**Kick-off: omni-wheel mobile robot platform, sold as a kit**

Robotics teachers and research groups want a floor robot that moves in any direction, turns on the spot, and can be taken apart and rebuilt by students. We will sell about 400 a year.

**Targets**
- Payload: 10 kg on top, its centre up to 50 mm above the surface it stands on.
- Speed: at least 0.5 m/s in every direction, on level indoor floors.
- With payload and camera aboard, it must not fall when tilted 8 degrees any way.
- It turns on the spot in a 450 mm gap between desks, and is under 700 mm high with its camera.
- At least 12 mm clear under the body, for cables and floor strips.
- Under 8 kg without payload, battery included, so that one student can carry it.
- Built with hand tools. The battery changes without taking the robot apart.
- Battery circuit fused; one switch cuts all drives.

**It must take**
- The labs' 14.8 V, 10 Ah lithium pack: 170 x 62 x 38 mm, 850 g.
- A mini-ITX computer, 170 x 170 x 70 mm.
- A bar-shaped depth camera, up to 1 kg: body 280 long, 64 deep, 40 high, with a foot 75 long and 30 high under its middle and its lenses within 75 mm of the middle. They must look out at least 500 mm above the floor.
- Six ultrasonic rangers (two 16 mm eyes, 34 mm apart), twelve infrared rangers (two screws, 37 mm apart), six floor sensors and four standard servos.

**Cost:** 500 euros a kit for parts and packing, tooling spread over three years.

**Shop:** we assemble and pack. Our suppliers are the usual ones for a small equipment maker: plastics moulders and printers, foundries, machine shops, extruders, sheet-metal and welding shops, coaters, board assemblers and parts distributors.

---

The brief pulls two ways. Sensors, a computer, 10 kg and a high camera want a tower; a 450 mm gap and 8 kg want a small base. So I start with tipping.

**Upright on three points**

Any-direction travel needs at least three driven omni wheels. Four would move the tipping edge out from 66 to 93 mm, but they need a fourth gearmotor and wheel, and on an uneven floor one of them lifts unless I add suspension. Three always touch. I take three if they pass 8 degrees.

The wheels' middle planes stand 138.5 mm from the centre. Each wheel has two rows of rollers, and the inner row touches the floor at 131 mm, so the nearest edge of the triangle is 131 / 2 = 65.5 mm away. I estimate the robot at 6.5 kg with its centre 170 mm up. The payload's centre is 390 mm up, on a top deck at 340 mm. Together: (6.5 x 170 + 10 x 390) / 16.5 = 303 mm, and 65.5 / 303 gives 12 degrees. With the camera it comes to about 11. Three wheels will do.

The camera mast could stand at the rear edge or over the front wheel. On an otherwise empty robot, a 1 kg camera 114 mm behind the middle leaves 50 mm to the rear edge, about 12 degrees, before I count the mast's own weight. Over the front wheel it leaves 58 mm, or 14 degrees, and the battery behind the middle balances the mast. It goes in front.

The motors could hang under the base deck or stand on it. Hung, they leave the deck some 60 mm above the floor, too far up for floor sensors, and nothing shields motors and leads from below. I stand them on top. The gearbox has its shaft 7 mm off centre, and I turn that upward, which puts the deck 14 mm lower than with the shaft turned down. The deck's underside is then 19.3 mm above the floor and the lowest screw heads 16.6 mm.

**Drive**

With payload and camera the robot weighs 17.5 kg. Taking 5% for rolling and 1 m/s2 for starting, it needs 8.6 + 17.5 = 26 N. Sideways is the hard direction: the front wheel gives its full force and the rear pair half each, at 60 degrees to the travel, 1.5 times one wheel's force in all. That asks 26 / 1.5 x 0.05 = 0.87 N m. A brushed 12 V gearmotor of the 37 mm class, 90:1, stalls at 3.7 N m and 7 A. Held to 2 A by the driver it gives 0.9 N m, and 1.6 N m at 3.3 A for 2 s. At 122 rpm a 100 mm wheel runs at 0.64 m/s, which is also the slowest top speed in any direction. Brushless drives would be quieter, but the 500 euros decide for brushed.

The wheel hangs on the gearbox's own bush. Standing loaded, it carries 162 / 3 = 54 N. From the outer row that makes about 54 x 56 / 25 = 120 N on the bush. An outboard bearing would cure this, at the cost of a bracket around each wheel. I keep the hub within 0.4 mm of the gearbox boss instead, but the bush will still wear first. If the maker's side-load limit is under the braking load below, the outboard bearing must come in.

The worst wheel is the front one, with the camera above it: 63 N standing, plus 17.5 x 1.5 x 320 / 197 = 43 N when braking at 1.5 m/s2, so 106 N on its inner row with the payload in the middle. The payload may sit 20 mm forward, which adds 98 x 20 / 197 = 10 N, so rollers and wheels must be worked out for 116 N. On the outer row it comes to about 110 N, which shaft and bracket must carry, and the 6 mm shaft sees 110 x 25.9 / 21.2 = 134 MPa, reversed at every turn and raised by the notch of its flat. Its fatigue has to be worked out for the maker's steel; if it fails, the shaft must be thicker.

Each motor sits in a folded steel bracket. The three bracket tops carry the battery tray, which braces them against each other.

**A wheel without bumps**

Eight rollers in one row leave gaps. Each tread covers 23.5 degrees of the rim, so a second row turned by 22.5 degrees closes the circle. The wheel body must trap 3 mm pins in half-round seats. Milling that is dear; at 2,400 discs and 2,400 covers a year, moulded glass-filled nylon pays for its tools. One disc shape serves both rows: a peg and a hole let two of them close back to back only half a roller apart. The 19,200 rollers are TPU moulded over nylon cores. Turned aluminium hubs join wheel to shaft.

**The tower**

A moulded or cast shell would need large tools for 400 robots. Flat laser-cut decks need none, and changes are free. The top deck carries 100 N between posts 216 mm apart. Taking a strip 150 mm wide, 2.66 mm aluminium sags 1.3 mm at 30 MPa; 1.9 mm would sag 3.5 mm. Steel of equal stiffness adds about 0.5 kg a deck, which takes the robot past 8 kg. So the decks are 6061-T6, cut from a 310 mm circle. The bent pieces are 1.9 mm 5052-H32, which takes the brake better; the motor brackets are steel, for stiffness. The sheet pieces are powder coated.

Square 15 mm aluminium bars, tapped M4 at both ends, space the levels: six of 120 mm below, four of 90 mm under the top deck, and four for the mast. Between the electronics and computer decks, two folded side frames replace posts, because their six faces also carry sensors. Four ranger plates and two servo plates bolt on. Two more ranger brackets stand front and rear, six infrared brackets stand on the base deck, and the floor sensors look through six windows in it. Each ultrasonic position also has screw holes for an infrared ranger, which makes twelve.

**The battery's way in**

The pack lies behind the middle on the tray. It can't come from the rear, where switch and charging socket sit, so it slides in sideways over a rear wheel. Between the tread at 100 mm and the deck above at 142 mm there are 42 mm for a 38 mm pack. The screws overhead are countersunk to keep that way clear. Two hook-and-loop straps hold it.

Current runs from the pack through a 15 A fuse and the switch to the motor driver, then to a 12 V converter for controller, computer and camera. Charging comes in through a diode and a 5 A fuse. Driver and converter stand between the motors, the controller on the perforated deck. Encoder leads run forward on the tray, under a cable tie, and up through a slot with edge trim. The stop button's cable goes on through a second trimmed slot, in the computer deck, and up a mast post under three ties. No cable crosses a moving joint.

**Building it**

Wheels are made up first. Motors and brackets go on the base deck, then the wheels, with the hub's set screws in line with gaps between rollers so that a key reaches them. Driver, converter, tray and lower posts follow; then the electronics level with its side frames, the computer level, top deck and mast. The battery goes in last. A worn gearmotor comes out with its bracket, once the levels above and the tray are off.

**Check against the brief**

- Payload 10 kg: met for the deck, at 30 MPa, and for motor torque; not shown for wheels and shaft; bush life to be tested.
- Speed: met, 0.64 m/s at the motor's listed speed, and about 0.59 m/s loaded, since rolling takes 0.29 of the 3.7 N m stall torque.
- Tilt: met by calculation, about 11 degrees with the payload in the middle of the deck; it may sit about 30 mm off before that falls to 8.
- Turning gap: met, 360 mm over the cradle's straps, about 405 mm with the camera.
- Height: met, 609 mm, or 616 mm with the camera and its straps.
- Clearance: met, 16.6 mm.
- Mass: met, about 6.9 kg with straps, stop button and wiring. That is 0.4 kg over the estimate in the sums above: the drive then needs 0.89 N m to start. Its 0.9 leaves nothing for the computer's weight, but a start takes under 1 s and 1.6 N m is there for 2 s. The tilt stays at about 11 degrees.
- Hand tools and battery change: met, provided that the sheet-metal shop presses in the self-clinching nuts; nothing else in the assembly needs a press. The pack comes out once its plug and two straps are open. For rebuilding, how often the nylon lugs take their tapping screws has to be tested.
- Fuses and switch: met, a 15 A fuse for 11.4 A at full load, and the switch in the plus lead ahead of the driver.
- Battery, infrared rangers and floor sensors: met.
- Camera and ultrasonic rangers: met. A bare 16 mm eye would be loose in its 18.5 mm hole, so each gets a 1.5 mm O-ring, squeezed into the 1.25 mm gap. The cradle alone would let the camera lift out, so a strap on each arm holds it down, 8 mm clear of the lenses. The camera sits 575 mm up.
- Computer and servos: met. On its spacers the computer takes 80 of the 90 mm between the decks. A servo opening in the middle of the deck would lie under the computer and leave only three servos, or two with its leads through the rear opening, so both deck openings stand side by side behind it. The deck has the mini-ITX hole pattern, with four spacers, and a slot in front for the leads. Four screws for the computer's board must come loose in the kit; they aren't in the parts list yet.
- Cost: missed until it is priced. Brushed motors, three wheels, one disc mould and flat decks serve it. Parts, packing and tooling must be priced before any mould is ordered.

The weak spot is braking. With payload and camera, the robot tips at 62 / 320 x 172 = 33 N. At 2 A the motors push with only 31 N, but gear losses help them brake, and I estimate 39 to 47 N, still to be tested. At the 3.3 A peak they push with 1.73 x 1.6 / 0.05 = 55 N. An unramped start or stop can throw it over, so the controller ramps speed at 1.5 m/s2 at most, and even then the payload must sit within 20 mm of the middle. Hitting a wall or high sill at full speed can still tip it. There are no brakes: switched off, it coasts. The main switch sits low at the rear, about 90 mm up, too far down to reach in a hurry. So the controller's stop loop runs to a button on the camera shelf, 556 mm up and 40 mm in front of the middle. That lies inside the wheels' triangle, where a push straight down can't tip the robot. Stopped by the button, it coasts too, for about 0.59 x 0.59 / (2 x 0.49) = 0.36 m at 5% rolling. The labs must say if that is short enough; if not, the driver must brake along the ramp on a stop.

**A tall load on a narrow stance**

I lock the ramp in the controller, where no student's program can lift it. What is still missed is a stance for collisions, and for a payload set down off the middle: the wheels must stand further out within the 450 mm gap. How far, and whether top speed must drop towards 0.5 m/s, has to be worked out and then tested loaded against a wall and a sill; a larger base deck and tray will add mass.

The model that follows doesn't have this wider stance yet, and can't be released without it.

design.py (build123d, millimetres) builds the pieces and their assembly, and ends with product, the parts list, where each made piece names the folder of its shop programs. Its other words: bodies: what moves as one, the first standing still; joins: how the copies of a body hold; joints: a tree, each at 0 in the pose drawn; flexible: thin and springy; couples: gears, screws, belts and cables; rolls: how it runs on the floor; cables: drawn only; order: each copy with the way it comes from, and how far; show: about six seconds of the product at work; along: threaded on before the wire is fixed; carries: the load of its use; yearly: how many are made in a year; spec: the ratings, loads, sizes and flows of such a product; drives: what moves each axis; tools: tool points with their payload; unit: two parts of one bought reducer or screw. Part 1 of 2:

FILE: design.py
"""HCR mobile robot platform: three omni wheels under four decks and a camera mast."""

import functools
import math

from build123d import *


# Sheet and screw holes
DECK_T = 2.66
SHEET_T = 1.9
BEND_R = 1.9  # inside radius in aluminium
STEEL_BEND_R = 1
SETBACK = SHEET_T + BEND_R
CLEAR = {2.2: 2.4, 3: 3.4, 4: 4.5, 5: 5.5}
CLINCH = {4: (5.4, 7.9), 5: (6.4, 8.7)}  # shank and body of the self-clinching nuts
SINK_D = 8  # head of a DIN 7991 M4

# Wheels
WHEEL_ANGLES = (270, 30, 150)  # front, right, left
WHEEL_R = 50
WHEEL_OUT = 138.5  # from the robot's middle to the plane between the two rows
ROLLERS = 8  # in each row
ROLLER_STEP = 360 / ROLLERS
ROW_Z = 7.5
ROLLER_D, ROLLER_L = 16, 21.6
ROLLER_OUT = WHEEL_R - ROLLER_D / 2
CORE_D, CORE_END_D, CORE_L, CORE_BORE = 8.6, 7.6, 22.4, 3.2
PIN_D, PIN_L = 3, 30
LUG_R, RING_T, DISH_R, WEB_T = 48, 4, 25, 3
WINDOW_IN, WINDOW_W = 33, 23
LUG_SCREW_R, LUG_SCREW_L, LUG_PILOT, LUG_SINK_D, LUG_SINK = 40, 9.5, 1.7, 4.6, 1  # 2.2 mm tapping screws
LUG_BOSS_D, LUG_BOSS_H = 5.6, 2.5  # behind each lug, for two diameters of thread
PEG_D, PEG_H, PEG_HOLE, PEG_TURN = 4, 2.5, 4.2, 90  # clocks the two rows
DRAFT, WHEEL_FILLET = 1, 1.2

# Hub, measured from the plane between the rows
FLANGE_D, FLANGE_T = 48, 4
BOSS_D, BOSS_END = 22, 18
SPIGOT_BORE, SPIGOT_D = 12, 11.8
HUB_BOLT_R, HUB_HOLES, HUB_BOLT_TURN = 19, 6, ROLLER_STEP / 4
SET_SCREW_Z, SET_SCREW_ANGLES = 14, (0, 90)
HUB_CHAMFER = 0.5

# Gearmotor, 37 mm class: six M3 on a 31 mm circle, 6 mm shaft with a flat, 7 mm off centre
GEARBOX_D, GEARBOX_L, GEARBOX_BOLT_R, GEARBOX_THREAD = 37, 26, 15.5, 4
SHAFT_D, SHAFT_L, SHAFT_FLAT, SHAFT_OFFSET = 6, 22, 2.5, 7
NOSE_D, NOSE_L = 12, 6
CAN_D, CAN_L, CAP_L = 34.5, 33, 14
MOTOR_L = GEARBOX_L + CAN_L + CAP_L
MOTOR_SCREW_ANGLES = (60, 120, 240, 300)
GEAR_RATIO, WHEEL_RPM = 90, 122
LEAD_Z, LEAD_PITCH = 3 - MOTOR_L, 1.6  # where the six leads leave the cap

# Motor bracket
NOTCH_R = 116  # floor of the wheel notches, and outer face of the brackets
BRACKET_W, BRACKET_H, BRACKET_FOOT = 46, 45, 53
BRACKET_TOP, BRACKET_CHEEK, BRACKET_RIB = 15, 14, 10
MOTOR_H = 21  # the gearbox's axis above the base deck
FOOT_BOLTS = [(r, v) for r in (72, 102) for v in (-15, 15)]
TRAY_BOLTS = [(108, v) for v in (-15, 15)]

# Posts and levels
POST_W, POST_EDGE = 15, 1.5
POST_THREAD, POST_DRILL, POST_DRILL_DEPTH = 11, 3.3, 14  # M4
LOWER_POST, SHORT_POST, MAST_POST = 120, 90, 190
LONG_POST = SHORT_POST + DECK_T + MAST_POST
FRAME_H = 100
MOTOR_Z = WHEEL_R - SHAFT_OFFSET
BASE_TOP = MOTOR_Z - MOTOR_H
TRAY_Z = BASE_TOP + BRACKET_H
TRAY_TOP = TRAY_Z + SHEET_T
ELECTRONICS_TOP = BASE_TOP + LOWER_POST + DECK_T
COMPUTER_TOP = ELECTRONICS_TOP + FRAME_H + DECK_T
UPPER_TOP = COMPUTER_TOP + SHORT_POST + DECK_T
SHELF_TOP = UPPER_TOP + MAST_POST + DECK_T


def both(*points):
    """Each point and its mirror image in x."""
    return [(side * x, y) for x, y in points for side in (1, -1)]


def grid(x, y):
    return both((x, y), (x, -y))


def polar(angle, out, across=0):
    a = math.radians(angle)
    return out * math.cos(a) - across * math.sin(a), out * math.sin(a) + across * math.cos(a)


# Decks
DECK_R, DECK_FLAT, TOP_DECK_FLAT = 155, 144, 116
NOTCH_FLOOR_W, NOTCH_FLARE = 98, 11
BAY_ANGLES = (90, 330, 210)  # between the motors: holes for a second driver, driver, converter
LOWER_POST_R, LOWER_POST_ANGLES = 112, range(0, 360, 60)
# The mast stands over the front wheel, opposite the battery
SHORT_POSTS, MAST_POSTS, LONG_POSTS = both((108, 48), (90, -97)), both((44, -92)), both((30, -136))
GREY_R, GREY_TURN, GREY_WINDOW, GREY_HOLES = 144, 28, (9, 15), 28
SLOT_W, END_SLOT_Y, END_SLOT_L, SIDE_SLOT_X, SIDE_SLOT_L = 15, 97, 95, 94, 113
FIELD_PITCH, FIELD_COUNT, FIELD_D = 6, (21, 24), 3.3
COMPUTER_Y = -3
COMPUTER_HOLES = both(*[(78.74, COMPUTER_Y + y) for y in (-74.93, -52.07, 80.01)])  # mini-ITX, ports forward: on one side the board's front hole is the inner one
DECK_SERVOS = both((27, 110))  # behind the computer
SPARE_M4, SPARE_M3 = [(0, -114), *both((20, 142))], both((50, 122))
SERVO_OPENING, SERVO_HOLES, SERVO_SLOT_X, SERVO_SLOT = (20.5, 41), (5, 24.5), 16.5, (24, 4)  # standard servo

# Side frames and their plates
FRAME_X, FACET_W, FACET_ANGLE = 142.5, 76, 25
FRAME_FLANGE, FRAME_END, FRAME_BOLT_IN, FRAME_WINDOW = 16, 12, 8.5, (58, 70)
PLATE_W, PLATE_H, PLATE_BOLTS, CORNER_R = 60, 98, (19.5, 42), 3
EYE_D, EYE_X, RANGER_HOLES, RANGER_SLOT = 18.5, 17, (18.5, 20.5), (26, 6.5)  # infrared ranger: holes 37 apart
EYE_RING = (16, 1.4)  # bore and length of the O-ring, squeezed between eye and hole

# Sensor brackets
ANGLE_W, ANGLE_FOOT, ANGLE_BOLT_IN = 62, 16, 10
SONAR_OUT, SONAR_H, SONAR_EYE_Z, SONAR_BOLT_X, SONAR_LEAD_D = 140, 85, 53, 25, 6
INFRARED_OUT, INFRARED_TURN, INFRARED_H, INFRARED_BOLT_X = 138, 24, 48, 24
INFRARED_HOLE_Z, INFRARED_LEAD_Z, INFRARED_LEAD_D = 38, 31, 10

# Camera shelf and cradle
SHELF_R = 19
STOP_Y, STOP_BUSH, STOP_HOLE, STOP_L, STOP_CABLE_D = -40, 16, 16.4, 26, 3  # behind the camera, inside the wheels' triangle
CAMERA_H = 40
CRADLE_Y = (MAST_POSTS[0][1] + LONG_POSTS[0][1]) / 2
CRADLE_L, CRADLE_W, CRADLE_FLOOR, CRADLE_STEP = 200, 33, 88, 40
CRADLE_SPAN, EAR_W, EAR_H, CRADLE_BOLTS = 69, 17, 36, (7.5, 7.5)

# Battery tray
TRAY_TIP_W, TRAY_TIES = 52, [(78, v) for v in (-23, 23)]
TRAY_REAR = polar(WHEEL_ANGLES[1], NOTCH_R, TRAY_TIP_W / 2)[1]
FLAP_Y, FLAP_H, FLAP_W, FLAP_TOP_W, FLAP_SLOT_X, FLAP_SLOT_Z = 23, 38, 114, 68, 42, 13
TRAY_WINDOW_W, TRAY_WINDOW_FRONT = 122, -27
TRAY_WINDOW_SIDE = 11  # the window's sides run straight this far, to pass the brake's die
PANEL_Y, PANEL_W, PANEL_X, PANEL_Z, PANEL_HOLE = 129, 70, 17.5, 21, 12.4

# Supply and boards
BATTERY = (170, 62, 38)  # four 9 x 59 x 156 cells in 1 mm of wrap, with their tabs and protection board at the lead's end
PAD_L, PAD_T, FLAP_PAD_T, BATTERY_STOP = 162, 4, 1, (10, 30, 18)  # the seat takes packs to 170 x 65 x 41
STRAP_X, STRAP_W, STRAP_T = 47, 16, 1.5
PLUG_SIZE, PLUG_WALL, PLUG_POLE_X, PLUG_PIN_D, PLUG_SLEEVE_D = (16, 8, 16), 0.8, 3.6, 3.5, 4.5  # XT60
PLUG_ABOVE_TRAY = 19
FUSE_SIZE, FUSE_EAR, FUSE_EAR_T = (30, 12, 12), 11, 2
FUSE_AT, CHARGE_FUSE_AT = Pos(-70, -PLUG_POLE_X, TRAY_TOP) * Rot(0, 0, 180), Pos(0, 96, TRAY_TOP)
DIODE_SIZE, DIODE_EAR, DIODE_EAR_T, DIODE_LEG_X, DIODE_LEG_L = (10, 16, 4.6), 3.3, 2.7, 2.54, 6  # insulated TO-220
TRIM_L, TRIM_W, TRIM_T, TIE_W, TIE_T, SIGNAL_D = 60, 4, 1, 2.5, 1, 4
BOARD_T, STANDOFF_H, BOARD_HOLE = 1.6, 10, 3.2
BAY_R = 79
DRIVER_SIZE, DRIVER_HOLES = (65, 68), (28.5, 30)
DRIVER_SOCKETS = {"right": (-20, 15), "left": (0, 15), "front": (20, 15), "in": (-18, 28), "signal": (0, 28), "through": (18, 28)}  # all outside the tray's edge, open from above
CONVERTER_SIZE, CONVERTER_BOLT_X, CONVERTER_EAR_T = (52, 56, 20), 32, 2
CONTROLLER_SIZE, CONTROLLER_HOLES, CONTROLLER_Y = (104, 76), (8 * FIELD_PITCH, 5.5 * FIELD_PITCH), -3 * FIELD_PITCH
CONTROLLER_SOCKETS = {"supply": (-37, -31), "left": (-22, -31), "front": (-6, -31), "right": (10, -31), "driver": (31, -31), "stop": (-5, -21)}

ON_FLOOR = (Align.CENTER, Align.CENTER, Align.MIN)
HANGING = (Align.CENTER, Align.CENTER, Align.MAX)
FROM_EDGE = (Align.CENTER, Align.MIN)
WALL = Plane(origin=(0, 0, 0), x_dir=(0, -1, 0), z_dir=(-1, 0, 0))  # an upright sheet whose outer face looks along +x

FACETS = [Pos(0, side * FACET_W / 2) * Rot(0, 0, side * FACET_ANGLE) * Pos(0, side * FACET_W / 2) if side else Location() for side in (-1, 0, 1)]
FRAME_AT = [Rot(0, 0, a) * Pos(FRAME_X, 0, ELECTRONICS_TOP) for a in (0, 180)]
FRAME_BOLTS = [tuple((frame * facet * Pos(-FRAME_BOLT_IN, 0)).position)[:2] for frame in FRAME_AT for facet in FACETS]
LOWER_POSTS = [polar(a, LOWER_POST_R) for a in LOWER_POST_ANGLES]
INFRARED_ANGLES = [bay + side * INFRARED_TURN for bay in BAY_ANGLES for side in (-1, 1)]
INFRARED_BOLTS = [polar(a, INFRARED_OUT - ANGLE_BOLT_IN, side * INFRARED_BOLT_X) for a in INFRARED_ANGLES for side in (-1, 1)]
SONAR_BOLTS = grid(SONAR_BOLT_X, SONAR_OUT - ANGLE_BOLT_IN)
SPARE_BOLTS, DRIVER_BOLTS = ([polar(a, BAY_R + y, -x) for x, y in grid(*DRIVER_HOLES)] for a in BAY_ANGLES[:2])
CONVERTER_BOLTS = [polar(BAY_ANGLES[2], BAY_R, side * CONVERTER_BOLT_X) for side in (-1, 1)]
FUSE_BOLTS = [tuple((holder * Pos(0, FUSE_EAR)).position)[:2] for holder in (FUSE_AT, CHARGE_FUSE_AT)]


def edge(sheet, x, y, turn=0):
    """The plane at a point on a sheet's edge: x along the edge, y out of the sheet."""
    return Plane(sheet.location * Pos(x, y) * Rot(0, 0, turn))


def fold(start, width, angle=90, radius=BEND_R):
    """A bend from that edge, toward its z if the angle is positive, and the plane of the flange that follows."""
    pivot = Pos(0, 0, SHEET_T + radius if angle > 0 else -radius)
    section = Face(Wire.make_polygon([start.from_local_coords((x, 0, z)) for x, z in ((-width / 2, 0), (width / 2, 0), (width / 2, SHEET_T), (-width / 2, SHEET_T))]))
    hinge = Axis((start.location * pivot).position, start.x_dir if angle > 0 else -start.x_dir)
    return Solid.revolve(section, abs(angle), hinge), Plane(start.location * pivot * Rot(angle, 0, 0) * pivot.inverse())


def servo_cutout():
    with BuildSketch() as cutout:
        Rectangle(*SERVO_OPENING)
        with Locations(grid(*SERVO_HOLES)):
            Circle(CLEAR[3] / 2)
        with Locations(both((SERVO_SLOT_X, 0))):
            SlotOverall(*SERVO_SLOT, rotation=90)
    return cutout.sketch


def deck_outline(front=DECK_R + 1):
    with BuildSketch() as outline:
        Circle(DECK_R)
        with Locations((0, -front)):
            Rectangle(2 * DECK_FLAT, 3 * DECK_R, align=FROM_EDGE, mode=Mode.INTERSECT)
    return outline.sketch


def make_base_deck():
    reach = DECK_R - NOTCH_R
    mouth = NOTCH_FLOOR_W / 2 + reach * math.tan(math.radians(NOTCH_FLARE))
    with BuildPart() as deck:
        with BuildSketch() as plan:
            with Locations(Rot(0, 0, WHEEL_ANGLES[0])):
                Circle(DECK_R)
            with PolarLocations(NOTCH_R, 3, WHEEL_ANGLES[0]):
                Polygon((0, -NOTCH_FLOOR_W / 2), (reach, -mouth), (reach, mouth), (0, NOTCH_FLOOR_W / 2), align=None, mode=Mode.SUBTRACT)
            fillet(plan.vertices(), 4)
            for side in (-1, 1):  # windows of the floor sensors
                with PolarLocations(GREY_R, 3, BAY_ANGLES[0] + side * GREY_TURN):
                    RectangleRounded(*GREY_WINDOW, 1, mode=Mode.SUBTRACT)
                    with GridLocations(0, GREY_HOLES, 1, 2):
                        Circle(CLEAR[3] / 2, mode=Mode.SUBTRACT)
            with Locations([polar(a, *bolt) for a in WHEEL_ANGLES for bolt in FOOT_BOLTS]):
                Circle(CLEAR[5] / 2, mode=Mode.SUBTRACT)
            with Locations(LOWER_POSTS + INFRARED_BOLTS + CONVERTER_BOLTS):
                Circle(CLEAR[4] / 2, mode=Mode.SUBTRACT)
            with Locations(SPARE_BOLTS + DRIVER_BOLTS):
                Circle(CLEAR[3] / 2, mode=Mode.SUBTRACT)
        extrude(amount=DECK_T)
    return deck.part


def make_electronics_deck():
    with BuildPart() as deck:
        with BuildSketch() as plan:
            add(deck_outline())
            with Locations((0, END_SLOT_Y), (0, -END_SLOT_Y)):
                SlotOverall(END_SLOT_L, SLOT_W, mode=Mode.SUBTRACT)
            with Locations(both((SIDE_SLOT_X, 0))):
                SlotOverall(SIDE_SLOT_L, SLOT_W, rotation=90, mode=Mode.SUBTRACT)
            with Locations(LOWER_POSTS + FRAME_BOLTS + SONAR_BOLTS):
                Circle(CLEAR[4] / 2, mode=Mode.SUBTRACT)
        field = [place * Wire.make_circle(FIELD_D / 2) for place in GridLocations(FIELD_PITCH, FIELD_PITCH, *FIELD_COUNT)]
        extrude(Face(plan.face().outer_wire(), [*plan.face().inner_wires(), *field]), amount=DECK_T, dir=(0, 0, 1), clean=False)
        with Locations(FRAME_BOLTS):  # sunk from below, to leave the battery its way over a wheel
            Cone(SINK_D / 2, 0, SINK_D / 2, align=ON_FLOOR, mode=Mode.SUBTRACT)
    return deck.part


def make_computer_deck():
    servo = servo_cutout()
    with BuildPart() as deck:
        with BuildSketch():
            add(deck_outline())
            with Locations((0, -END_SLOT_Y)):  # for the leads of computer, camera and stop button
                SlotOverall(END_SLOT_L, SLOT_W, mode=Mode.SUBTRACT)
            with Locations(DECK_SERVOS):
                add(servo, mode=Mode.SUBTRACT)
            with Locations(FRAME_BOLTS + SHORT_POSTS + LONG_POSTS + SPARE_M4):
                Circle(CLEAR[4] / 2, mode=Mode.SUBTRACT)
            with Locations(SPARE_M3 + COMPUTER_HOLES):
                Circle(CLEAR[3] / 2, mode=Mode.SUBTRACT)
        extrude(amount=DECK_T)
    return deck.part


def make_top_deck():
    with BuildPart() as deck:
        with BuildSketch():
            add(deck_outline(TOP_DECK_FLAT))
            with Locations(SHORT_POSTS + MAST_POSTS):
                Circle(CLEAR[4] / 2, mode=Mode.SUBTRACT)
        extrude(amount=DECK_T)
    return deck.part


def make_camera_shelf():
    posts = [(x, y - CRADLE_Y) for x, y in MAST_POSTS + LONG_POSTS]
    stop = (0, STOP_Y - CRADLE_Y)
    with BuildPart() as shelf:
        with BuildSketch():
            Polygon(posts[0], stop, *[posts[k] for k in (1, 3, 2)], align=None)
            offset(amount=SHELF_R)
            with Locations(stop):
                Circle(STOP_HOLE / 2, mode=Mode.SUBTRACT)
            with Locations(posts + grid(*CRADLE_BOLTS)):
                Circle(CLEAR[4] / 2, mode=Mode.SUBTRACT)
        extrude(amount=DECK_T)
    return shelf.part


def make_camera_cradle():
    riser = CRADLE_STEP - SETBACK - BEND_R
    arm = (CRADLE_L - CRADLE_FLOOR) / 2 - BEND_R
    bar, ear = CRADLE_SPAN - 2 * SETBACK, EAR_H - SETBACK
    with BuildPart() as cradle:
        with BuildSketch():
            Rectangle(CRADLE_FLOOR - 2 * SETBACK, CRADLE_W)
            with Locations(grid(*CRADLE_BOLTS)):
                Circle(CLEAR[4] / 2, mode=Mode.SUBTRACT)
        extrude(amount=SHEET_T)
        for side in (1, -1):
            bend, upright = fold(edge(Plane.XY, side * (CRADLE_FLOOR / 2 - SETBACK), 0, -90 * side), CRADLE_W)
            add(bend)
            with BuildSketch(upright):
                Rectangle(CRADLE_W, riser, align=FROM_EDGE)
            extrude(amount=SHEET_T)
            bend, seat = fold(edge(upright, 0, riser), CRADLE_W, -90)
            add(bend)
            with BuildSketch(seat) as tee:
                Rectangle(CRADLE_W, arm, align=FROM_EDGE)
                with Locations((0, arm - EAR_W)):
                    Rectangle(bar, EAR_W, align=FROM_EDGE)
                fillet([v for v in tee.vertices() if abs(v.X) < CRADLE_W / 2 + 1 and v.Y > 1 and v.Y < arm - 1], 1)
            extrude(amount=SHEET_T)
            for end in (1, -1):
                bend, tab = fold(edge(seat, end * bar / 2, arm - EAR_W / 2, -90 * end), EAR_W)
                add(bend)
                with BuildSketch(tab):
                    Rectangle(EAR_W, ear - EAR_W / 2, align=FROM_EDGE)
                    with Locations((0, ear - EAR_W / 2)):
                        Circle(EAR_W / 2)
                extrude(amount=SHEET_T)
    return cradle.part


def make_side_frame():
    kink = SETBACK * math.tan(math.radians(FACET_ANGLE / 2))
    high, deep = FRAME_H - 2 * SETBACK, FRAME_FLANGE - SETBACK
    mitre, relief = deep * math.tan(math.radians(FACET_ANGLE / 2)), 1
    with BuildPart() as frame:
        for side, facet in zip((1, 0, -1), FACETS):
            sheet = Plane(facet * Pos(0, 0, FRAME_H / 2) * WALL.location)
            left, right = (end * (FACET_W / 2 - (SETBACK if end == side else kink)) for end in (-1, 1))
            with BuildSketch(sheet):
                with Locations(((left + right) / 2, 0)):
                    Rectangle(right - left, high)
                RectangleRounded(*FRAME_WINDOW, 2, mode=Mode.SUBTRACT)
                with Locations(grid(*PLATE_BOLTS)):
                    Circle(CLINCH[4][0] / 2, mode=Mode.SUBTRACT)
            extrude(amount=SHEET_T)
            for up in (1, -1):  # flanges for the two decks
                middle, half = (left + right) / 2, (right - left) / 2 - relief
                bend, flange = fold(edge(sheet, middle, up * high / 2, 90 - 90 * up), 2 * half)
                add(bend)
                with BuildSketch(flange):
                    Polygon((-half, 0), (half, 0), (half - mitre, deep), (mitre - half, deep), align=None)
                    with Locations((-up * middle, FRAME_BOLT_IN - SETBACK)):
                        Circle(CLINCH[4][0] / 2, mode=Mode.SUBTRACT)
                extrude(amount=SHEET_T)
            if side:  # stiffening flange at the free end
                bend, flange = fold(edge(sheet, right if side > 0 else left, 0, -90 * side), high - 2 * relief)
                add(bend)
                with BuildSketch(flange):
                    Rectangle(high - 2 * relief, FRAME_END - SETBACK, align=FROM_EDGE)
                extrude(amount=SHEET_T)
            else:
                for end in (1, -1):
                    add(fold(edge(sheet, end * right, 0, -90 * end), high - 2 * relief, FACET_ANGLE)[0])
    return frame.part


def plate_outline():
    with BuildSketch() as outline:
        RectangleRounded(PLATE_W, PLATE_H, CORNER_R)
        with Locations(grid(*PLATE_BOLTS)):
            Circle(CLEAR[4] / 2, mode=Mode.SUBTRACT)
    return outline.sketch


def sonar_cutout():
    with BuildSketch() as cutout:
        with Locations(both((EYE_X, 0))):
            Circle(EYE_D / 2)
        with Locations(grid(*RANGER_HOLES)):
            Circle(CLEAR[3] / 2)
    return cutout.sketch


def make_ultrasonic_plate():
    with BuildPart() as plate:
        with BuildSketch():
            add(plate_outline())
            add(sonar_cutout(), mode=Mode.SUBTRACT)
            with Locations((0, RANGER_HOLES[1])):
                Rectangle(*RANGER_SLOT, mode=Mode.SUBTRACT)
        extrude(amount=SHEET_T)
    return plate.part


def make_servo_plate():
    with BuildPart() as plate:
        with BuildSketch():
            add(plate_outline())
            add(servo_cutout(), mode=Mode.SUBTRACT)
        extrude(amount=SHEET_T)
    return plate.part


def sensor_angle(height, bolt_x):
    """An upright on a short foot with two screw holes."""
    with BuildPart() as angle:
        with BuildSketch(edge(WALL, 0, SETBACK)) as face:
            Rectangle(ANGLE_W, height - SETBACK, align=FROM_EDGE)
            fillet(face.vertices().group_by(Axis.Y)[-1], CORNER_R)
        extrude(amount=SHEET_T)
        bend, foot = fold(edge(WALL, 0, SETBACK, 180), ANGLE_W)
        add(bend)
        with BuildSketch(foot) as sole:
            Rectangle(ANGLE_W, ANGLE_FOOT - SETBACK, align=FROM_EDGE)
            fillet(sole.vertices().group_by(Axis.Y)[-1], CORNER_R)
            with Locations(both((bolt_x, ANGLE_BOLT_IN - SETBACK))):
                Circle(CLEAR[4] / 2, mode=Mode.SUBTRACT)
        extrude(amount=SHEET_T)
    return angle.part


def make_ultrasonic_bracket():
    with BuildPart() as bracket:
        add(sensor_angle(SONAR_H, SONAR_BOLT_X))
        with BuildSketch(edge(WALL, 0, SONAR_EYE_Z)):
            add(sonar_cutout())
        with BuildSketch():
            with Locations((-ANGLE_BOLT_IN - 1, 0)):
                Circle(SONAR_LEAD_D / 2)
        extrude(amount=SHEET_T, mode=Mode.SUBTRACT)
    return bracket.part


def make_infrared_bracket():
    with BuildPart() as bracket:
        add(sensor_angle(INFRARED_H, INFRARED_BOLT_X))
        with BuildSketch(WALL):
            with Locations(both((RANGER_HOLES[0], INFRARED_HOLE_Z))):
                Circle(CLEAR[3] / 2)
            with Locations((0, INFRARED_LEAD_Z)):
                Circle(INFRARED_LEAD_D / 2)
        extrude(amount=SHEET_T, mode=Mode.SUBTRACT)
    return bracket.part


def make_motor_bracket():
    back, gap = SHEET_T + STEEL_BEND_R, 0.5
    wide, high, long = BRACKET_W - 2 * back, BRACKET_H - 2 * back, BRACKET_FOOT - back
    cheek, rib = BRACKET_CHEEK - back, BRACKET_RIB - back
    wall = edge(WALL, 0, BRACKET_H / 2)
    with BuildPart() as bracket:
        with BuildSketch(wall):
            Rectangle(wide, high)
            with Locations((0, MOTOR_H - BRACKET_H / 2)):
                with Locations((0, SHAFT_OFFSET)):
                    Circle(NOSE_D / 2 + 0.2, mode=Mode.SUBTRACT)
                with Locations([polar(a, GEARBOX_BOLT_R) for a in MOTOR_SCREW_ANGLES]):
                    Circle(CLEAR[3] / 2, mode=Mode.SUBTRACT)
        extrude(amount=SHEET_T)
        bend, foot = fold(edge(wall, 0, -high / 2, 180), wide - 2 * gap, radius=STEEL_BEND_R)
        add(bend)
        with BuildSketch(foot):
            Rectangle(wide, long, align=FROM_EDGE)
            with Locations([(v, NOTCH_R - r - back) for r, v in FOOT_BOLTS]):
                Circle(CLINCH[5][0] / 2, mode=Mode.SUBTRACT)
        extrude(amount=SHEET_T)
        bend, top = fold(edge(wall, 0, high / 2), wide, radius=STEEL_BEND_R)
        add(bend)
        with BuildSketch(top):
            Rectangle(BRACKET_W, BRACKET_TOP - back, align=FROM_EDGE)
            with Locations([(v, NOTCH_R - r - back) for r, v in TRAY_BOLTS]):
                Circle(CLINCH[4][0] / 2, mode=Mode.SUBTRACT)
        extrude(amount=SHEET_T)
        for side in (1, -1):  # cheeks of the wall and ribs of the foot, mitred where they meet
            half = high / 2 - gap
            bend, flange = fold(edge(wall, side * wide / 2, 0, -90 * side), 2 * half, radius=STEEL_BEND_R)
            add(bend)
            with BuildSketch(flange):
                Polygon(*[(side * x, y) for x, y in ((-half, 0), (half, 0), (half - rib, rib), (half - rib, cheek), (-half, cheek))][::side], align=None)
            extrude(amount=SHEET_T)
            half = (long - gap) / 2
            bend, flange = fold(edge(foot, side * wide / 2, gap + half, -90 * side), 2 * half, radius=STEEL_BEND_R)
            add(bend)
            with BuildSketch(flange):
                Polygon(*[(side * x, y) for x, y in ((-half, 0), (half, 0), (half - rib, rib), (-half, rib))][::side], align=None)
            extrude(amount=SHEET_T)
    return bracket.part


def make_battery_tray():
    flap_root, panel_root = FLAP_Y + BEND_R, PANEL_Y - SETBACK
    with BuildPart() as tray:
        with BuildSketch() as plan:
            Polygon(*[polar(a, NOTCH_R, side * TRAY_TIP_W / 2) for a in WHEEL_ANGLES for side in (-1, 1)], align=None)
            with Locations((0, panel_root)):
                Rectangle(PANEL_W, panel_root - TRAY_REAR + 1, align=(Align.CENTER, Align.MAX))
            fillet([v for v in plan.vertices() if v.Y < panel_root - 1], 1.5)
            Polygon((-FLAP_TOP_W / 2, TRAY_WINDOW_FRONT), (FLAP_TOP_W / 2, TRAY_WINDOW_FRONT), (TRAY_WINDOW_W / 2, TRAY_WINDOW_SIDE), (TRAY_WINDOW_W / 2, flap_root),
                    (-TRAY_WINDOW_W / 2, flap_root), (-TRAY_WINDOW_W / 2, TRAY_WINDOW_SIDE), align=None, mode=Mode.SUBTRACT)
            with Locations([polar(a, *hole) for a in WHEEL_ANGLES for hole in TRAY_BOLTS + TRAY_TIES]):
                Circle(CLEAR[4] / 2, mode=Mode.SUBTRACT)
            with Locations(FUSE_BOLTS):  # for the fuse holders
                Circle(CLEAR[4] / 2, mode=Mode.SUBTRACT)
        extrude(amount=SHEET_T)
        bend, flap = fold(edge(Plane.XY, 0, flap_root, 180), FLAP_W)
        add(bend)
        with BuildSketch(flap) as stop:
            Trapezoid(FLAP_W, FLAP_H - SETBACK, math.degrees(math.atan2(FLAP_H - SETBACK, (FLAP_W - FLAP_TOP_W) / 2)), align=FROM_EDGE)
            fillet(stop.vertices().group_by(Axis.Y)[-1], CORNER_R)
            with Locations(both((FLAP_SLOT_X, FLAP_SLOT_Z - SETBACK))):
                SlotOverall(10, 4, rotation=90, mode=Mode.SUBTRACT)
        extrude(amount=SHEET_T)
        bend, panel = fold(edge(Plane.XY, 0, panel_root), PANEL_W)
        add(bend)
        with BuildSketch(panel) as face:
            Rectangle(PANEL_W, FLAP_H - SETBACK, align=FROM_EDGE)
            fillet(face.vertices().group_by(Axis.Y)[-1], CORNER_R)
            with Locations(both((PANEL_X, PANEL_Z - SETBACK))):
                Circle(PANEL_HOLE / 2, mode=Mode.SUBTRACT)
        extrude(amount=SHEET_T)
    return tray.part


def post(length):
    """Square bar, tapped M4 at both ends."""
    with BuildPart() as bar:
        with BuildSketch():
            RectangleRounded(POST_W, POST_W, POST_EDGE)
        extrude(amount=length)
        for end in (Plane.XZ, Plane(origin=(0, 0, length), x_dir=(1, 0, 0), z_dir=(0, 1, 0))):
            with BuildSketch(end):
                Polygon((0, 0), (2.3, 0), (2, 0.3), (2, POST_THREAD), (POST_DRILL / 2, POST_THREAD), (POST_DRILL / 2, POST_DRILL_DEPTH), (0, POST_DRILL_DEPTH + 1), align=None)
            revolve(axis=Axis.Z, mode=Mode.SUBTRACT)
    return bar.part


def make_lower_post():
    return post(LOWER_POST)


def make_short_post():
    return post(SHORT_POST)


def make_mast_post():
    return post(MAST_POST)


def make_long_post():
    return post(LONG_POST)


def lean(height):
    return height * math.tan(math.radians(DRAFT))


def lug_wheel(profile, way, rounded):
    """A revolved body with a window for each roller, widest at the rollers' plane; way: the side of that plane on which it lies."""
    with BuildPart() as body:
        with BuildSketch(Plane.XZ) as section:
            Polygon(*profile, align=None)
            fillet([v for v in section.vertices() if any(math.dist((v.X, v.Y), profile[k]) < 0.01 for k in rounded)], WHEEL_FILLET)
        revolve(axis=Axis.Z, mode=Mode.ADD)
        with BuildSketch(Plane.XY.offset(ROW_Z)):
            with PolarLocations(WINDOW_IN, ROLLERS, ROLLER_STEP / 2):
                RectangleRounded(WINDOW_W, WINDOW_W, 2, align=(Align.MIN, Align.CENTER))
        extrude(amount=way * (RING_T + 0.2), taper=-DRAFT, mode=Mode.SUBTRACT)
    return body.part


def pin_seats():
    with BuildPart() as seats:
        with Locations((0, 0, ROW_Z)):
            with PolarLocations(ROLLER_OUT, ROLLERS, ROLLER_STEP / 2):
                Cylinder(PIN_D / 2, PIN_L + 0.4, rotation=(90, 0, 0))
    return seats.part


def wheel_disc_blank():
    under, wall = ROW_Z - RING_T, DISH_R + WEB_T
    with BuildPart() as blank:
        add(lug_wheel([(0, 0), (wall - lean(under), 0), (wall, under), (LUG_R - lean(RING_T), under), (LUG_R, ROW_Z), (0, ROW_Z)], -1, (2,)))
        with BuildSketch(Plane.XY.offset(under)):
            with PolarLocations(LUG_SCREW_R, ROLLERS):
                Circle(LUG_BOSS_D / 2)
        extrude(amount=-LUG_BOSS_H, taper=DRAFT)
        with BuildSketch():
            with Locations(polar(HUB_BOLT_TURN + PEG_TURN, HUB_BOLT_R)):
                Circle(PEG_D / 2)
        extrude(amount=-PEG_H, taper=DRAFT)
        chamfer(blank.edges().group_by(Axis.Z)[0], 0.5)
    return blank.part


def make_wheel_disc():
    """Inner half of a row of rollers. Two stand back to back, and close only with the peg of each in the other's hole: half a roller apart."""
    with BuildPart() as disc:
        add(wheel_disc_blank())
        with BuildSketch(Plane.XZ) as dish:
            Polygon((0, 0), (SPIGOT_BORE / 2, 0), (SPIGOT_BORE / 2, WEB_T - 0.4), (SPIGOT_BORE / 2 + 0.4, WEB_T), (DISH_R - lean(ROW_Z - WEB_T), WEB_T), (DISH_R, ROW_Z), (0, ROW_Z), align=None)
            fillet(dish.vertices().sort_by(Axis.X)[-2], 0.8)
        revolve(axis=Axis.Z, mode=Mode.SUBTRACT)
        add(pin_seats(), mode=Mode.SUBTRACT)
        with PolarLocations(HUB_BOLT_R, HUB_HOLES, HUB_BOLT_TURN):
            Hole(CLEAR[4] / 2)
        with Locations(polar(HUB_BOLT_TURN - PEG_TURN, HUB_BOLT_R)):
            Hole(PEG_HOLE / 2)
        with PolarLocations(LUG_SCREW_R, ROLLERS):
            Hole(LUG_PILOT / 2)
    return disc.part


def wheel_cover_blank():
    top = ROW_Z + RING_T
    return lug_wheel([(DISH_R, ROW_Z), (LUG_R, ROW_Z), (LUG_R - lean(RING_T), top), (DISH_R + lean(RING_T), top)], 1, (2, 3))


def make_wheel_cover():
    """Outer half of a row: it shuts the roller pins in."""
    with BuildPart() as cover:
        add(wheel_cover_blank())
        add(pin_seats(), mode=Mode.SUBTRACT)
        with Locations((0, 0, ROW_Z + RING_T)):
            with PolarLocations(LUG_SCREW_R, ROLLERS):
                CounterBoreHole(CLEAR[2.2] / 2, LUG_SINK_D / 2, LUG_SINK)
    return cover.part


def make_roller_core(bore=CORE_BORE):
    """Nylon bush, thickest in the middle so that the tread can't slide off"""
    with BuildPart() as core:
        with BuildSketch(Plane.XZ):
            Polygon((bore / 2, -CORE_L / 2), (CORE_END_D / 2, -CORE_L / 2), (CORE_D / 2, 0), (CORE_END_D / 2, CORE_L / 2), (bore / 2, CORE_L / 2), align=None)
        revolve(axis=Axis.Z)
    return core.part


def make_roller_tread():
    """A barrel whose outline is the wheel's circle."""
    end = math.sqrt(WHEEL_R**2 - (ROLLER_L / 2) ** 2) - ROLLER_OUT
    with BuildPart() as tread:
        with BuildSketch(Plane.XZ) as half:
            with BuildLine():
                ThreePointArc((end, -ROLLER_L / 2), (ROLLER_D / 2, 0), (end, ROLLER_L / 2))
                Polyline((end, ROLLER_L / 2), (0, ROLLER_L / 2), (0, -ROLLER_L / 2), (end, -ROLLER_L / 2))
            make_face()
            fillet(half.vertices().group_by(Axis.X)[-1], 0.8)
        revolve(axis=Axis.Z)
        add(make_roller_core(0), mode=Mode.SUBTRACT)
    return tread.part


def make_hub():
    c, seat, shoulder = HUB_CHAMFER, WEB_T, WEB_T + FLANGE_T
    bore, spigot, flange, boss = SHAFT_D / 2, SPIGOT_D / 2, FLANGE_D / 2, BOSS_D / 2
    with BuildPart() as hub:
        with BuildSketch(Plane.XZ):
            Polygon((bore, -seat + c), (bore + c, -seat), (spigot - c, -seat), (spigot, -seat + c), (spigot, seat), (flange - c, seat), (flange, seat + c), (flange, shoulder - c), (flange - c, shoulder),
                    (boss, shoulder), (boss, BOSS_END - c), (boss - c, BOSS_END), (bore + c, BOSS_END), (bore, BOSS_END - c), align=None)
        revolve(axis=Axis.Z)
        with PolarLocations(HUB_BOLT_R, HUB_HOLES, HUB_BOLT_TURN):
            Hole(CLEAR[4] / 2)
        with Locations([Rot(0, 0, a) * Pos(0, 0, SET_SCREW_Z) * Rot(0, 90, 0) for a in SET_SCREW_ANGLES]):
            Cylinder(2, BOSS_D, align=ON_FLOOR, mode=Mode.SUBTRACT)
    return hub.part


def circuit_board(size, holes):
    with BuildPart() as board:
        with BuildSketch():
            RectangleRounded(*size, 2)
            with Locations(grid(*holes)):
                Circle(BOARD_HOLE / 2, mode=Mode.SUBTRACT)
        extrude(amount=BOARD_T)
    return board.part


def make_driver_board():
    return circuit_board(DRIVER_SIZE, DRIVER_HOLES)


def make_controller_board():
    return circuit_board(CONTROLLER_SIZE, CONTROLLER_HOLES)


# Bought units. The gearmotor's parts share one origin: the middle of the gearbox's face.
def turned(*profile):
    with BuildPart() as part:
        with BuildSketch(Plane.XZ):
            Polygon(*profile, align=None)
        revolve(axis=Axis.Z)
    return part.part


def make_gearbox():
    """Case with its bush and four compound gears on pins, without their teeth"""
    with BuildPart() as case:
        Cylinder(GEARBOX_D / 2, GEARBOX_L, align=HANGING)
        chamfer(case.edges().filter_by(GeomType.CIRCLE), 0.4)
        with Locations((0, 0, -5)):
            Cylinder(GEARBOX_D / 2 - 1.5, GEARBOX_L - 7, align=HANGING, mode=Mode.SUBTRACT)
        for stage, (x, y) in enumerate(((-7.6, -4.5), (0, -9.5), (7.6, -4.5), (9.4, 4.4))):
            with Locations((x, y, 1 - GEARBOX_L)):
                Cylinder(1, GEARBOX_L - 2, align=ON_FLOOR)
            with Locations((x, y, 3.5 + 3 * stage - GEARBOX_L)):
                Cylinder(6.1, 2, align=ON_FLOOR)
                Cylinder(2.5, 7.5 if stage == 3 else 5.5, align=ON_FLOOR)
        with Locations((0, SHAFT_OFFSET)):
            Cylinder(NOSE_D / 2, NOSE_L, align=ON_FLOOR)
            Cylinder(SHAFT_D / 2 + 0.01, 2 * (GEARBOX_L - 0.8), mode=Mode.SUBTRACT)
        with Locations((0, 0, -GEARBOX_L)):
            Cylinder(2.8, 2, align=ON_FLOOR, mode=Mode.SUBTRACT)
        with PolarLocations(GEARBOX_BOLT_R, 6):
            Hole(1.5, GEARBOX_THREAD)
    return case.part


def make_output_shaft():
    r = SHAFT_D / 2 - 0.02
    with BuildPart() as shaft:
        with Locations((0, SHAFT_OFFSET)):
            add(turned((0, 0.9 - GEARBOX_L), (r, 0.9 - GEARBOX_L), (r, 2.1 - GEARBOX_L), (4.2, 2.1 - GEARBOX_L), (4.2, -20), (r, -20), (r, -10), (7, -10), (7, -5.1), (r, -5.1), (r, SHAFT_L - 0.4), (r - 0.4, SHAFT_L), (0, SHAFT_L)))
        with Locations((0, SHAFT_OFFSET + SHAFT_FLAT, NOSE_L + 1)):
            Box(SHAFT_D, 1, SHAFT_L, align=(Align.CENTER, Align.MIN, Align.MIN), mode=Mode.SUBTRACT)
    return shaft.part


def make_motor_can():
    """Steel can; inside it two ferrite magnets, two sleeve bearings and the brushes"""
    r, front, rear = CAN_D / 2, -GEARBOX_L, -GEARBOX_L - CAN_L
    with BuildPart() as can:
        add(turned((1.53, rear), (r, rear), (r, front - 1), (r - 1, front), (1.53, front), (1.53, front - 3), (4, front - 3), (4, front - 1), (r - 1, front - 1.5), (r - 1, rear + 2), (1.53, rear + 2)))
        with BuildSketch(Plane.XY.offset(front - 4)):
            Circle(r - 0.5)
            Circle(12, mode=Mode.SUBTRACT)
            Rectangle(CAN_D, 8, mode=Mode.SUBTRACT)
        extrude(amount=-20)
        with Locations([(x, 0, rear + 2) for x in (-7.1, 7.1)]):
            Box(6, 3, 4, align=ON_FLOOR)
    return can.part


def make_rotor():
    """Pinion, armature, commutator and the encoder's ring magnet on one shaft"""
    front, rear = -GEARBOX_L, -GEARBOX_L - CAN_L
    return turned((0, rear - 8), (7, rear - 8), (7, rear - 4.5), (1.5, rear - 4.5), (1.5, rear + 2.1), (4, rear + 2.1), (4, rear + 7), (9, rear + 7), (11.5, rear + 9), (11.5, front - 6), (9, front - 4),
                  (3, front - 4), (3, front - 3.1), (1.5, front - 3.1), (1.5, front + 2.5), (2.5, front + 2.5), (2.5, front + 6), (0, front + 6))


def make_encoder_board():
    rear = -GEARBOX_L - CAN_L
    with BuildPart() as board:
        add(turned((3, rear - BOARD_T), (15, rear - BOARD_T), (15, rear), (3, rear)))
        with Locations((0, 0, rear - BOARD_T)):
            with PolarLocations(8.5, 2, 135, 180):  # Hall sensors
                Box(1.5, 4, 6, align=HANGING)
    return board.part


def make_encoder_cap():
    r, end = CAN_D / 2, -MOTOR_L
    with BuildPart() as cap:
        add(turned((0, end), (r - 1, end), (r, end + 1), (r, end + CAP_L), (r - 1.2, end + CAP_L), (r - 1.2, end + 1.2), (0, end + 1.2)))
        with Locations((r, 0, LEAD_Z)):
            Box(6, 6 * LEAD_PITCH + 1, 2.4, mode=Mode.SUBTRACT)
    return cap.part


def make_battery():
    with BuildPart() as pack:
        Box(*BATTERY, align=(Align.CENTER, Align.MIN, Align.MIN))
        fillet(pack.edges(), 3)
    return pack.part


def foam(*size):
    with BuildPart() as pad:
        Box(*size, align=(Align.CENTER, Align.MIN, Align.MIN))
    return pad.part


def make_battery_pad():
    """It carries the pack above the heads of the tray's screws"""
    return foam(PAD_L, TRAY_REAR - FLAP_Y - BEND_R, PAD_T)


def make_flap_pad():
    """It covers the flap where the pack leans on it"""
    high = FLAP_H - SHEET_T - PAD_T
    with BuildPart() as pad:
        with BuildSketch(Plane.XZ):
            Trapezoid(FLAP_W, high, math.degrees(math.atan2(high, (FLAP_W - FLAP_TOP_W) / 2)), align=FROM_EDGE)
        extrude(amount=-FLAP_PAD_T)
    return pad.part


def make_battery_stop():
    return foam(*BATTERY_STOP)


def plug_outline(inset=0):
    """The keyed section of an XT60; minus lies on the chamfered side."""
    with BuildSketch() as outline:
        Rectangle(*PLUG_SIZE[:2])
        chamfer(outline.vertices().group_by(Axis.X)[0], 2.5)
        if inset:
            offset(amount=-inset)
    return outline.sketch


def make_battery_plug():
    with BuildPart() as plug:
        with BuildSketch():
            add(plug_outline())
            with Locations(both((PLUG_POLE_X, 0))):
                Circle(PLUG_PIN_D / 2, mode=Mode.SUBTRACT)
        extrude(amount=PLUG_SIZE[2])
        with BuildSketch(Plane.XY.offset(PLUG_SIZE[2])):
            add(plug_outline(PLUG_WALL))
        extrude(amount=-PLUG_SIZE[2] / 2, mode=Mode.SUBTRACT)
    return plug.part


def make_plug_pin():
    r, tip = PLUG_PIN_D / 2, PLUG_SIZE[2] - 1
    return turned((0, 0), (r, 0), (r, tip - 1), (r - 0.5, tip), (0, tip))


def make_battery_socket():
    """On the pack's lead; z = 0 is the shoulder that meets the plug."""
    with BuildPart() as socket:
        for inset, way in ((0, 1), (PLUG_WALL + 0.1, -1)):
            with BuildSketch():
                add(plug_outline(inset))
                with Locations(both((PLUG_POLE_X, 0))):
                    Circle(PLUG_SLEEVE_D / 2, mode=Mode.SUBTRACT)
            extrude(amount=way * PLUG_SIZE[2] / 2)
    return socket.part


def make_socket_sleeve():
    bore, r, half = PLUG_PIN_D / 2 - 0.02, PLUG_SLEEVE_D / 2, PLUG_SIZE[2] / 2
    return turned((0, 0), (bore, 0), (bore, -half), (r, -half), (r, half), (0, half))


def make_battery_strap():
    front, rear, top = FLAP_Y - SHEET_T, FLAP_Y + FLAP_PAD_T + BATTERY[1], SHEET_T + PAD_T + BATTERY[2]
    with BuildPart() as strap:
        with BuildSketch(Plane.YZ):
            with Locations(((front + rear) / 2, top / 2)):
                RectangleRounded(rear - front + 2 * STRAP_T, top + 2 * STRAP_T, STRAP_T + 0.1)
                Rectangle(rear - front, top, mode=Mode.SUBTRACT)
        extrude(amount=STRAP_W / 2, both=True)
    return strap.part


def make_camera_strap():
    """Round the ears of a cradle arm; drawn as it closes over the owner's camera. z = 0 is the arm's underside."""
    high = SHEET_T + CAMERA_H
    with BuildPart() as strap:
        with BuildSketch(Plane.YZ):
            with Locations((0, high / 2)):
                RectangleRounded(CRADLE_SPAN + 2 * STRAP_T, high + 2 * STRAP_T, STRAP_T + 0.1)
                Rectangle(CRADLE_SPAN, high, mode=Mode.SUBTRACT)
        extrude(amount=STRAP_W / 2, both=True)
    return strap.part


def make_eye_ring():
    """O-ring round an ultrasonic eye, drawn as squeezed in the sheet's hole"""
    bore, r, low, high = EYE_RING[0] / 2, EYE_D / 2, (SHEET_T - EYE_RING[1]) / 2, (SHEET_T + EYE_RING[1]) / 2
    return turned((bore, low), (r, low), (r, high), (bore, high))


def make_edge_trim():
    """U-strip on a slot's long edge; y points into the slot"""
    with BuildPart() as trim:
        with BuildSketch(Plane.YZ) as section:
            with Locations((TRIM_T, 0)):
                Rectangle(TRIM_W, DECK_T + 2 * TRIM_T, align=(Align.MAX, Align.CENTER))
            fillet(section.vertices().group_by(Axis.X)[-1], TRIM_T)
            Rectangle(TRIM_W, DECK_T, align=(Align.MAX, Align.CENTER), mode=Mode.SUBTRACT)
        extrude(amount=TRIM_L / 2, both=True)
    return trim.part


def tie_loop(span, high):
    with BuildPart() as tie:
        with BuildSketch(Plane.XZ):
            with Locations((0, high / 2)):
                RectangleRounded(span + 2 * TIE_T, high + 2 * TIE_T, TIE_T + 0.1)
                Rectangle(span, high, mode=Mode.SUBTRACT)
        extrude(amount=TIE_W / 2, both=True)
        with Locations((span / 2 - 2, 0, high)):
            Box(4.5, 4.5, 3.5, align=ON_FLOOR)
    return tie.part


def make_cable_tie():
    """Through the tray's two front holes and over the harness"""
    return tie_loop(TRAY_TIES[1][1] - TRAY_TIES[0][1] - math.sqrt(CLEAR[4] ** 2 - TIE_W**2), SHEET_T + SIGNAL_D + 0.1)


def make_plug_tie():
    """Round the battery's plug and the left post"""
    return tie_loop(POST_W + PLUG_SIZE[1], PLUG_SIZE[0])


def make_mast_tie():
    """Round the left long post and the stop button's cable"""
    return tie_loop(POST_W + STOP_CABLE_D + 0.1, POST_W)


def make_converter():
    with BuildPart() as unit:
        with BuildSketch():
            RectangleRounded(2 * CONVERTER_BOLT_X + 12, 16, 4)
            with Locations(both((CONVERTER_BOLT_X, 0))):
                Circle(CLEAR[4] / 2, mode=Mode.SUBTRACT)
        extrude(amount=CONVERTER_EAR_T)
        with BuildSketch():
            RectangleRounded(*CONVERTER_SIZE[:2], 3)
        extrude(amount=CONVERTER_SIZE[2])
        with Locations((0, 0, CONVERTER_SIZE[2])):
            with GridLocations(6, 0, 8, 1):  # cooling ribs
                Box(3, CONVERTER_SIZE[1], 4, align=HANGING, mode=Mode.SUBTRACT)
    return unit.part


def make_fuse_holder():
    with BuildPart() as holder:
        Box(*FUSE_SIZE, align=ON_FLOOR)
        with Locations((0, 0, FUSE_SIZE[2])):
            Box(19, 5, 6, align=ON_FLOOR)
        with BuildSketch():
            with Locations((0, FUSE_EAR - 4)):
                RectangleRounded(10, 18, 3)
            with Locations((0, FUSE_EAR)):
                Circle(CLEAR[4] / 2, mode=Mode.SUBTRACT)
        extrude(amount=FUSE_EAR_T)
    return holder.part


def make_charge_diode():
    """The origin is its screw hole; the legs point to +y, the cathode at +x."""
    wide, long, high = DIODE_SIZE
    with BuildPart() as diode:
        with Locations((0, -DIODE_EAR)):
            Box(wide, long, DIODE_EAR_T, align=(Align.CENTER, Align.MIN, Align.MIN))
        with Locations((0, long - DIODE_EAR)):
            Box(wide, long - 2 * DIODE_EAR, high, align=(Align.CENTER, Align.MAX, Align.MIN))
            with Locations([(x, 0, DIODE_EAR_T) for x in (-DIODE_LEG_X, DIODE_LEG_X)]):
                Box(0.8, DIODE_LEG_L, 0.5, align=(Align.CENTER, Align.MIN, Align.CENTER))
        Hole(BOARD_HOLE / 2)
    return diode.part


def make_main_switch():
    """Toggle switch with an M12 bush; z = 0 is the panel's inner face."""
    with BuildPart() as switch:
        Box(15, 26, 16, align=HANGING)
        add(turned((0, 0), (6, 0), (6, 9), (1.8, 9), (2.8, 21), (1.8, 23), (0, 23)))
        with Locations([(0, y, -16) for y in (-8, 8)]):
            Box(6.3, 0.8, 7, align=HANGING)
    return switch.part


def make_stop_button():
    """Latching mushroom button with an M16 bush; z = 0 is the shelf's upper face."""
    r = STOP_BUSH / 2
    with BuildPart() as button:
        add(turned((0, -STOP_L), (r, -STOP_L), (r, 0), (12, 0), (12, 5), (9, 5), (9, 12), (15, 14), (15, 20), (12, 23), (0, 23)))
        with Locations([(0, y, -STOP_L) for y in (-4, 4)]):
            Box(3, 0.6, 5, align=HANGING)
    return button.part


def make_charging_socket():
    """5.5 x 2.1 barrel socket with an M12 body; z = 0 is the panel's outer face."""
    with BuildPart() as socket:
        add(turned((0, -14), (6, -14), (6, 0), (7.5, 0), (7.5, 1.2), (6.5, 2), (2.9, 2), (2.9, -8), (1, -8), (1, 0), (0, 0)))
        with Locations([(0, y, -14) for y in (-3, 3)]):
            Box(3, 0.6, 5, align=HANGING)
    return socket.part


def hexagon(flats, height, bore):
    with BuildPart() as nut:
        with BuildSketch():
            RegularPolygon(flats / 2, 6, major_radius=False)
            Circle(bore / 2, mode=Mode.SUBTRACT)
        extrude(amount=height)
    return nut.part


def make_lock_nut():
    with BuildPart() as nut:
        add(hexagon(7, 3.2, 4))
        add(turned((2, 3.2), (3.3, 3.2), (2.8, 5), (2, 5)))
    return nut.part


def make_clinch_nut(d):
    shank, body = CLINCH[d]
    return turned((d / 2, -0.9), (shank / 2, -0.9), (shank / 2, 0), (body / 2, 0), (body / 2, 2), (d / 2, 2))


def screw(d, length, head, key):
    """head: its outline from the rim of the bearing face to the top; key: the hexagon socket."""
    top = head[-1][1]
    with BuildPart() as bolt:
        add(turned((0, -length), (0.39 * d, -length), (d / 2, 0.12 * d - length), (d / 2, 0), *head, (0, top)))
        with BuildSketch(Plane.XY.offset(top)):
            RegularPolygon(key / 2, 6, major_radius=False)
        extrude(amount=-0.55 * top, mode=Mode.SUBTRACT)
    return bolt.part


@functools.cache
def make_cap_screw(d, length):
    r, key = 0.875 * d, 0.75 * d
    return screw(d, length, [(r, 0), (r, 0.9 * d), (0.9 * r, d)], key)


def make_button_screw(d, length):
    r, key, high = 0.95 * d, {3: 2, 4: 2.5, 5: 3}[d], 0.55 * d
    return screw(d, length, [(r, 0), (r, 0.15 * high), (0.9 * r, 0.4 * high), (0.45 * r, high)], key)


def make_sunk_screw(d, length):
    """The origin is the middle of its flat top."""
    with BuildPart() as bolt:
        add(turned((0, -length), (0.39 * d, -length), (d / 2, 0.12 * d - length), (d / 2, (d - SINK_D) / 2), (SINK_D / 2, 0), (0, 0)))
        with BuildSketch():
            RegularPolygon(1.25, 6, major_radius=False)
        extrude(amount=-1.8, mode=Mode.SUBTRACT)
    return bolt.part


def make_lug_screw():
    with BuildPart() as bolt:
        add(turned((0, -LUG_SCREW_L), (0.2, -LUG_SCREW_L), (1.1, 1.8 - LUG_SCREW_L), (1.1, 0), (2.1, 0), (2.1, 1.1), (1.4, 1.8), (0, 1.8)))
        with Locations((0, 0, 1.8)):
            for turn in (0, 90):
                Box(2, 0.5, 1, rotation=(0, 0, turn), align=HANGING, mode=Mode.SUBTRACT)
    return bolt.part


def make_set_screw():
    with BuildPart() as bolt:
        add(turned((0, -8), (1.5, -8), (2, -7.5), (2, 0), (0, 0)))
        with BuildSketch():
            RegularPolygon(1, 6, major_radius=False)
        extrude(amount=-3, mode=Mode.SUBTRACT)
    return bolt.part


def make_roller_pin():
    r = PIN_D / 2
    return turned((0, 0), (r - 0.3, 0), (r, 0.3), (r, PIN_L - 0.3), (r - 0.3, PIN_L), (0, PIN_L))


# Where the copies stand. The order of the levels and the screws between them
def above(points, z):
    return [Pos(x, y, z) for x, y in points]


def below(points, z):
    return [Pos(x, y, z) * Rot(180, 0, 0) for x, y in points]


FLIP = Rot(180, 0, 0)
BRACKET_AT = [Rot(0, 0, a) * Pos(NOTCH_R, 0, BASE_TOP) for a in WHEEL_ANGLES]
MOTOR_AT = [Rot(0, 0, a) * Plane((NOTCH_R - SHEET_T, 0, MOTOR_Z), (0, 1, 0), (1, 0, 0)).location for a in WHEEL_ANGLES]
WHEEL_AT = [Rot(0, 0, a) * Plane((WHEEL_OUT, 0, WHEEL_R), (0, 0, 1), (-1, 0, 0)).location for a in WHEEL_ANGLES]
ROW_AT = [wheel * row for wheel in WHEEL_AT for row in (Location(), Rot(0, 0, ROLLER_STEP / 2) * FLIP)]
ROLLER_AT = [row * Rot(0, 0, ROLLER_STEP * (k + 0.5)) * Pos(ROLLER_OUT, 0, ROW_Z) * Rot(90, 0, 0) for row in ROW_AT for k in range(ROLLERS)]
HUB_BOLT_AT = [wheel * Rot(0, 0, HUB_BOLT_TURN + a) * Pos(HUB_BOLT_R, 0) for wheel in WHEEL_AT for a in (60, 180, 300)]
FACET_AT = [frame * facet * Plane((0, 0, FRAME_H / 2), (0, 1, 0), (1, 0, 0)).location for frame in FRAME_AT for facet in FACETS]
PLATE_BOLT_AT = [facet * Pos(x, y) for facet in FACET_AT for x, y in grid(*PLATE_BOLTS)]
BAY_AT = [Rot(0, 0, a - 90) * Pos(0, BAY_R, BASE_TOP) for a in BAY_ANGLES]
DRIVER_AT = BAY_AT[1] * Pos(0, 0, STANDOFF_H)
CONTROLLER_AT = Pos(0, CONTROLLER_Y, ELECTRONICS_TOP + STANDOFF_H)
STANDOFF_AT = above(DRIVER_BOLTS, BASE_TOP) + above([(x, y + CONTROLLER_Y) for x, y in grid(*CONTROLLER_HOLES)], ELECTRONICS_TOP)
COMPUTER_FEET = above([COMPUTER_HOLES[k] for k in (0, 3, 4, 5)], COMPUTER_TOP)
STOP_AT = Pos(0, STOP_Y, SHELF_TOP)

SWITCH_AT, SOCKET_AT = (Plane((x, PANEL_Y, TRAY_Z + PANEL_Z), (-1, 0, 0), (0, 1, 0)).location for x in (-PANEL_X, PANEL_X))
BATTERY_AT = Pos(0, FLAP_Y + FLAP_PAD_T, TRAY_TOP + PAD_T)
PLUG_AT = Pos((POST_W + PLUG_SIZE[1]) / 2 - LOWER_POST_R, 0, TRAY_TOP + PLUG_ABOVE_TRAY) * Rot(0, 0, -90)
POLE_AT = [PLUG_AT * Pos(side * PLUG_POLE_X, 0) for side in (1, -1)]
DIODE_AT = Pos(*SPARE_BOLTS[2], BASE_TOP)
FEET = [polar(a, *bolt) for a in WHEEL_ANGLES for bolt in FOOT_BOLTS]
TRAY_FEET = [polar(a, *bolt) for a in WHEEL_ANGLES for bolt in TRAY_BOLTS]
CRADLE_FEET = [(x, y + CRADLE_Y) for x, y in grid(*CRADLE_BOLTS)]

AT = {
    "Base deck": [Pos(0, 0, BASE_TOP - DECK_T)],
    "Electronics deck": [Pos(0, 0, ELECTRONICS_TOP - DECK_T)],
    "Computer deck": [Pos(0, 0, COMPUTER_TOP - DECK_T)],
    "Top deck": [Pos(0, 0, UPPER_TOP - DECK_T)],
    "Camera shelf": [Pos(0, CRADLE_Y, SHELF_TOP - DECK_T)],
    "Camera cradle": [Pos(0, CRADLE_Y, SHELF_TOP)],
    "Side frame": FRAME_AT,
    "Ultrasonic plate": [FACET_AT[k] for k in (0, 2, 3, 5)],
    "Servo plate": [FACET_AT[k] for k in (1, 4)],
    "Ultrasonic bracket": [Rot(0, 0, a) * Pos(SONAR_OUT, 0, ELECTRONICS_TOP) for a in (90, 270)],
    "Infrared bracket": [Rot(0, 0, a) * Pos(INFRARED_OUT, 0, BASE_TOP) for a in INFRARED_ANGLES],
    "Motor bracket": BRACKET_AT,
    "Battery tray": [Pos(0, 0, TRAY_Z)],
    "Lower post": above(LOWER_POSTS, BASE_TOP),
    "Short post": above(SHORT_POSTS, COMPUTER_TOP),
    "Mast post": above(MAST_POSTS, UPPER_TOP),
    "Long post": above(LONG_POSTS, COMPUTER_TOP),
    "Wheel disc": ROW_AT,
    "Wheel cover": ROW_AT,
    "Roller core": ROLLER_AT,
    "Roller tread": ROLLER_AT,
    "Hub": WHEEL_AT,
    "Driver board": [DRIVER_AT],
    "Controller board": [CONTROLLER_AT],
    **dict.fromkeys(("Gearbox", "Output shaft", "Motor can", "Rotor", "Encoder board", "Encoder cap"), MOTOR_AT),
    "Battery": [BATTERY_AT],
    "Battery pad": [Pos(0, FLAP_Y + BEND_R, TRAY_TOP)],
    "Flap pad": [Pos(0, FLAP_Y, TRAY_TOP + PAD_T)],
    "Battery stop": above(both(((BATTERY[0] + BATTERY_STOP[0]) / 2, FLAP_Y + 2 * BEND_R)), TRAY_TOP),
    "Battery plug": [PLUG_AT],
    "Plug pin": POLE_AT,
    "Battery socket": [PLUG_AT * Pos(0, 0, PLUG_SIZE[2])],
    "Socket sleeve": [pole * Pos(0, 0, PLUG_SIZE[2]) for pole in POLE_AT],
    "Plug tie": [PLUG_AT * Pos(-PLUG_SIZE[0] / 2, -POST_W / 2, PLUG_SIZE[2] / 4) * Rot(0, 0, 90) * Rot(90, 0, 0)],
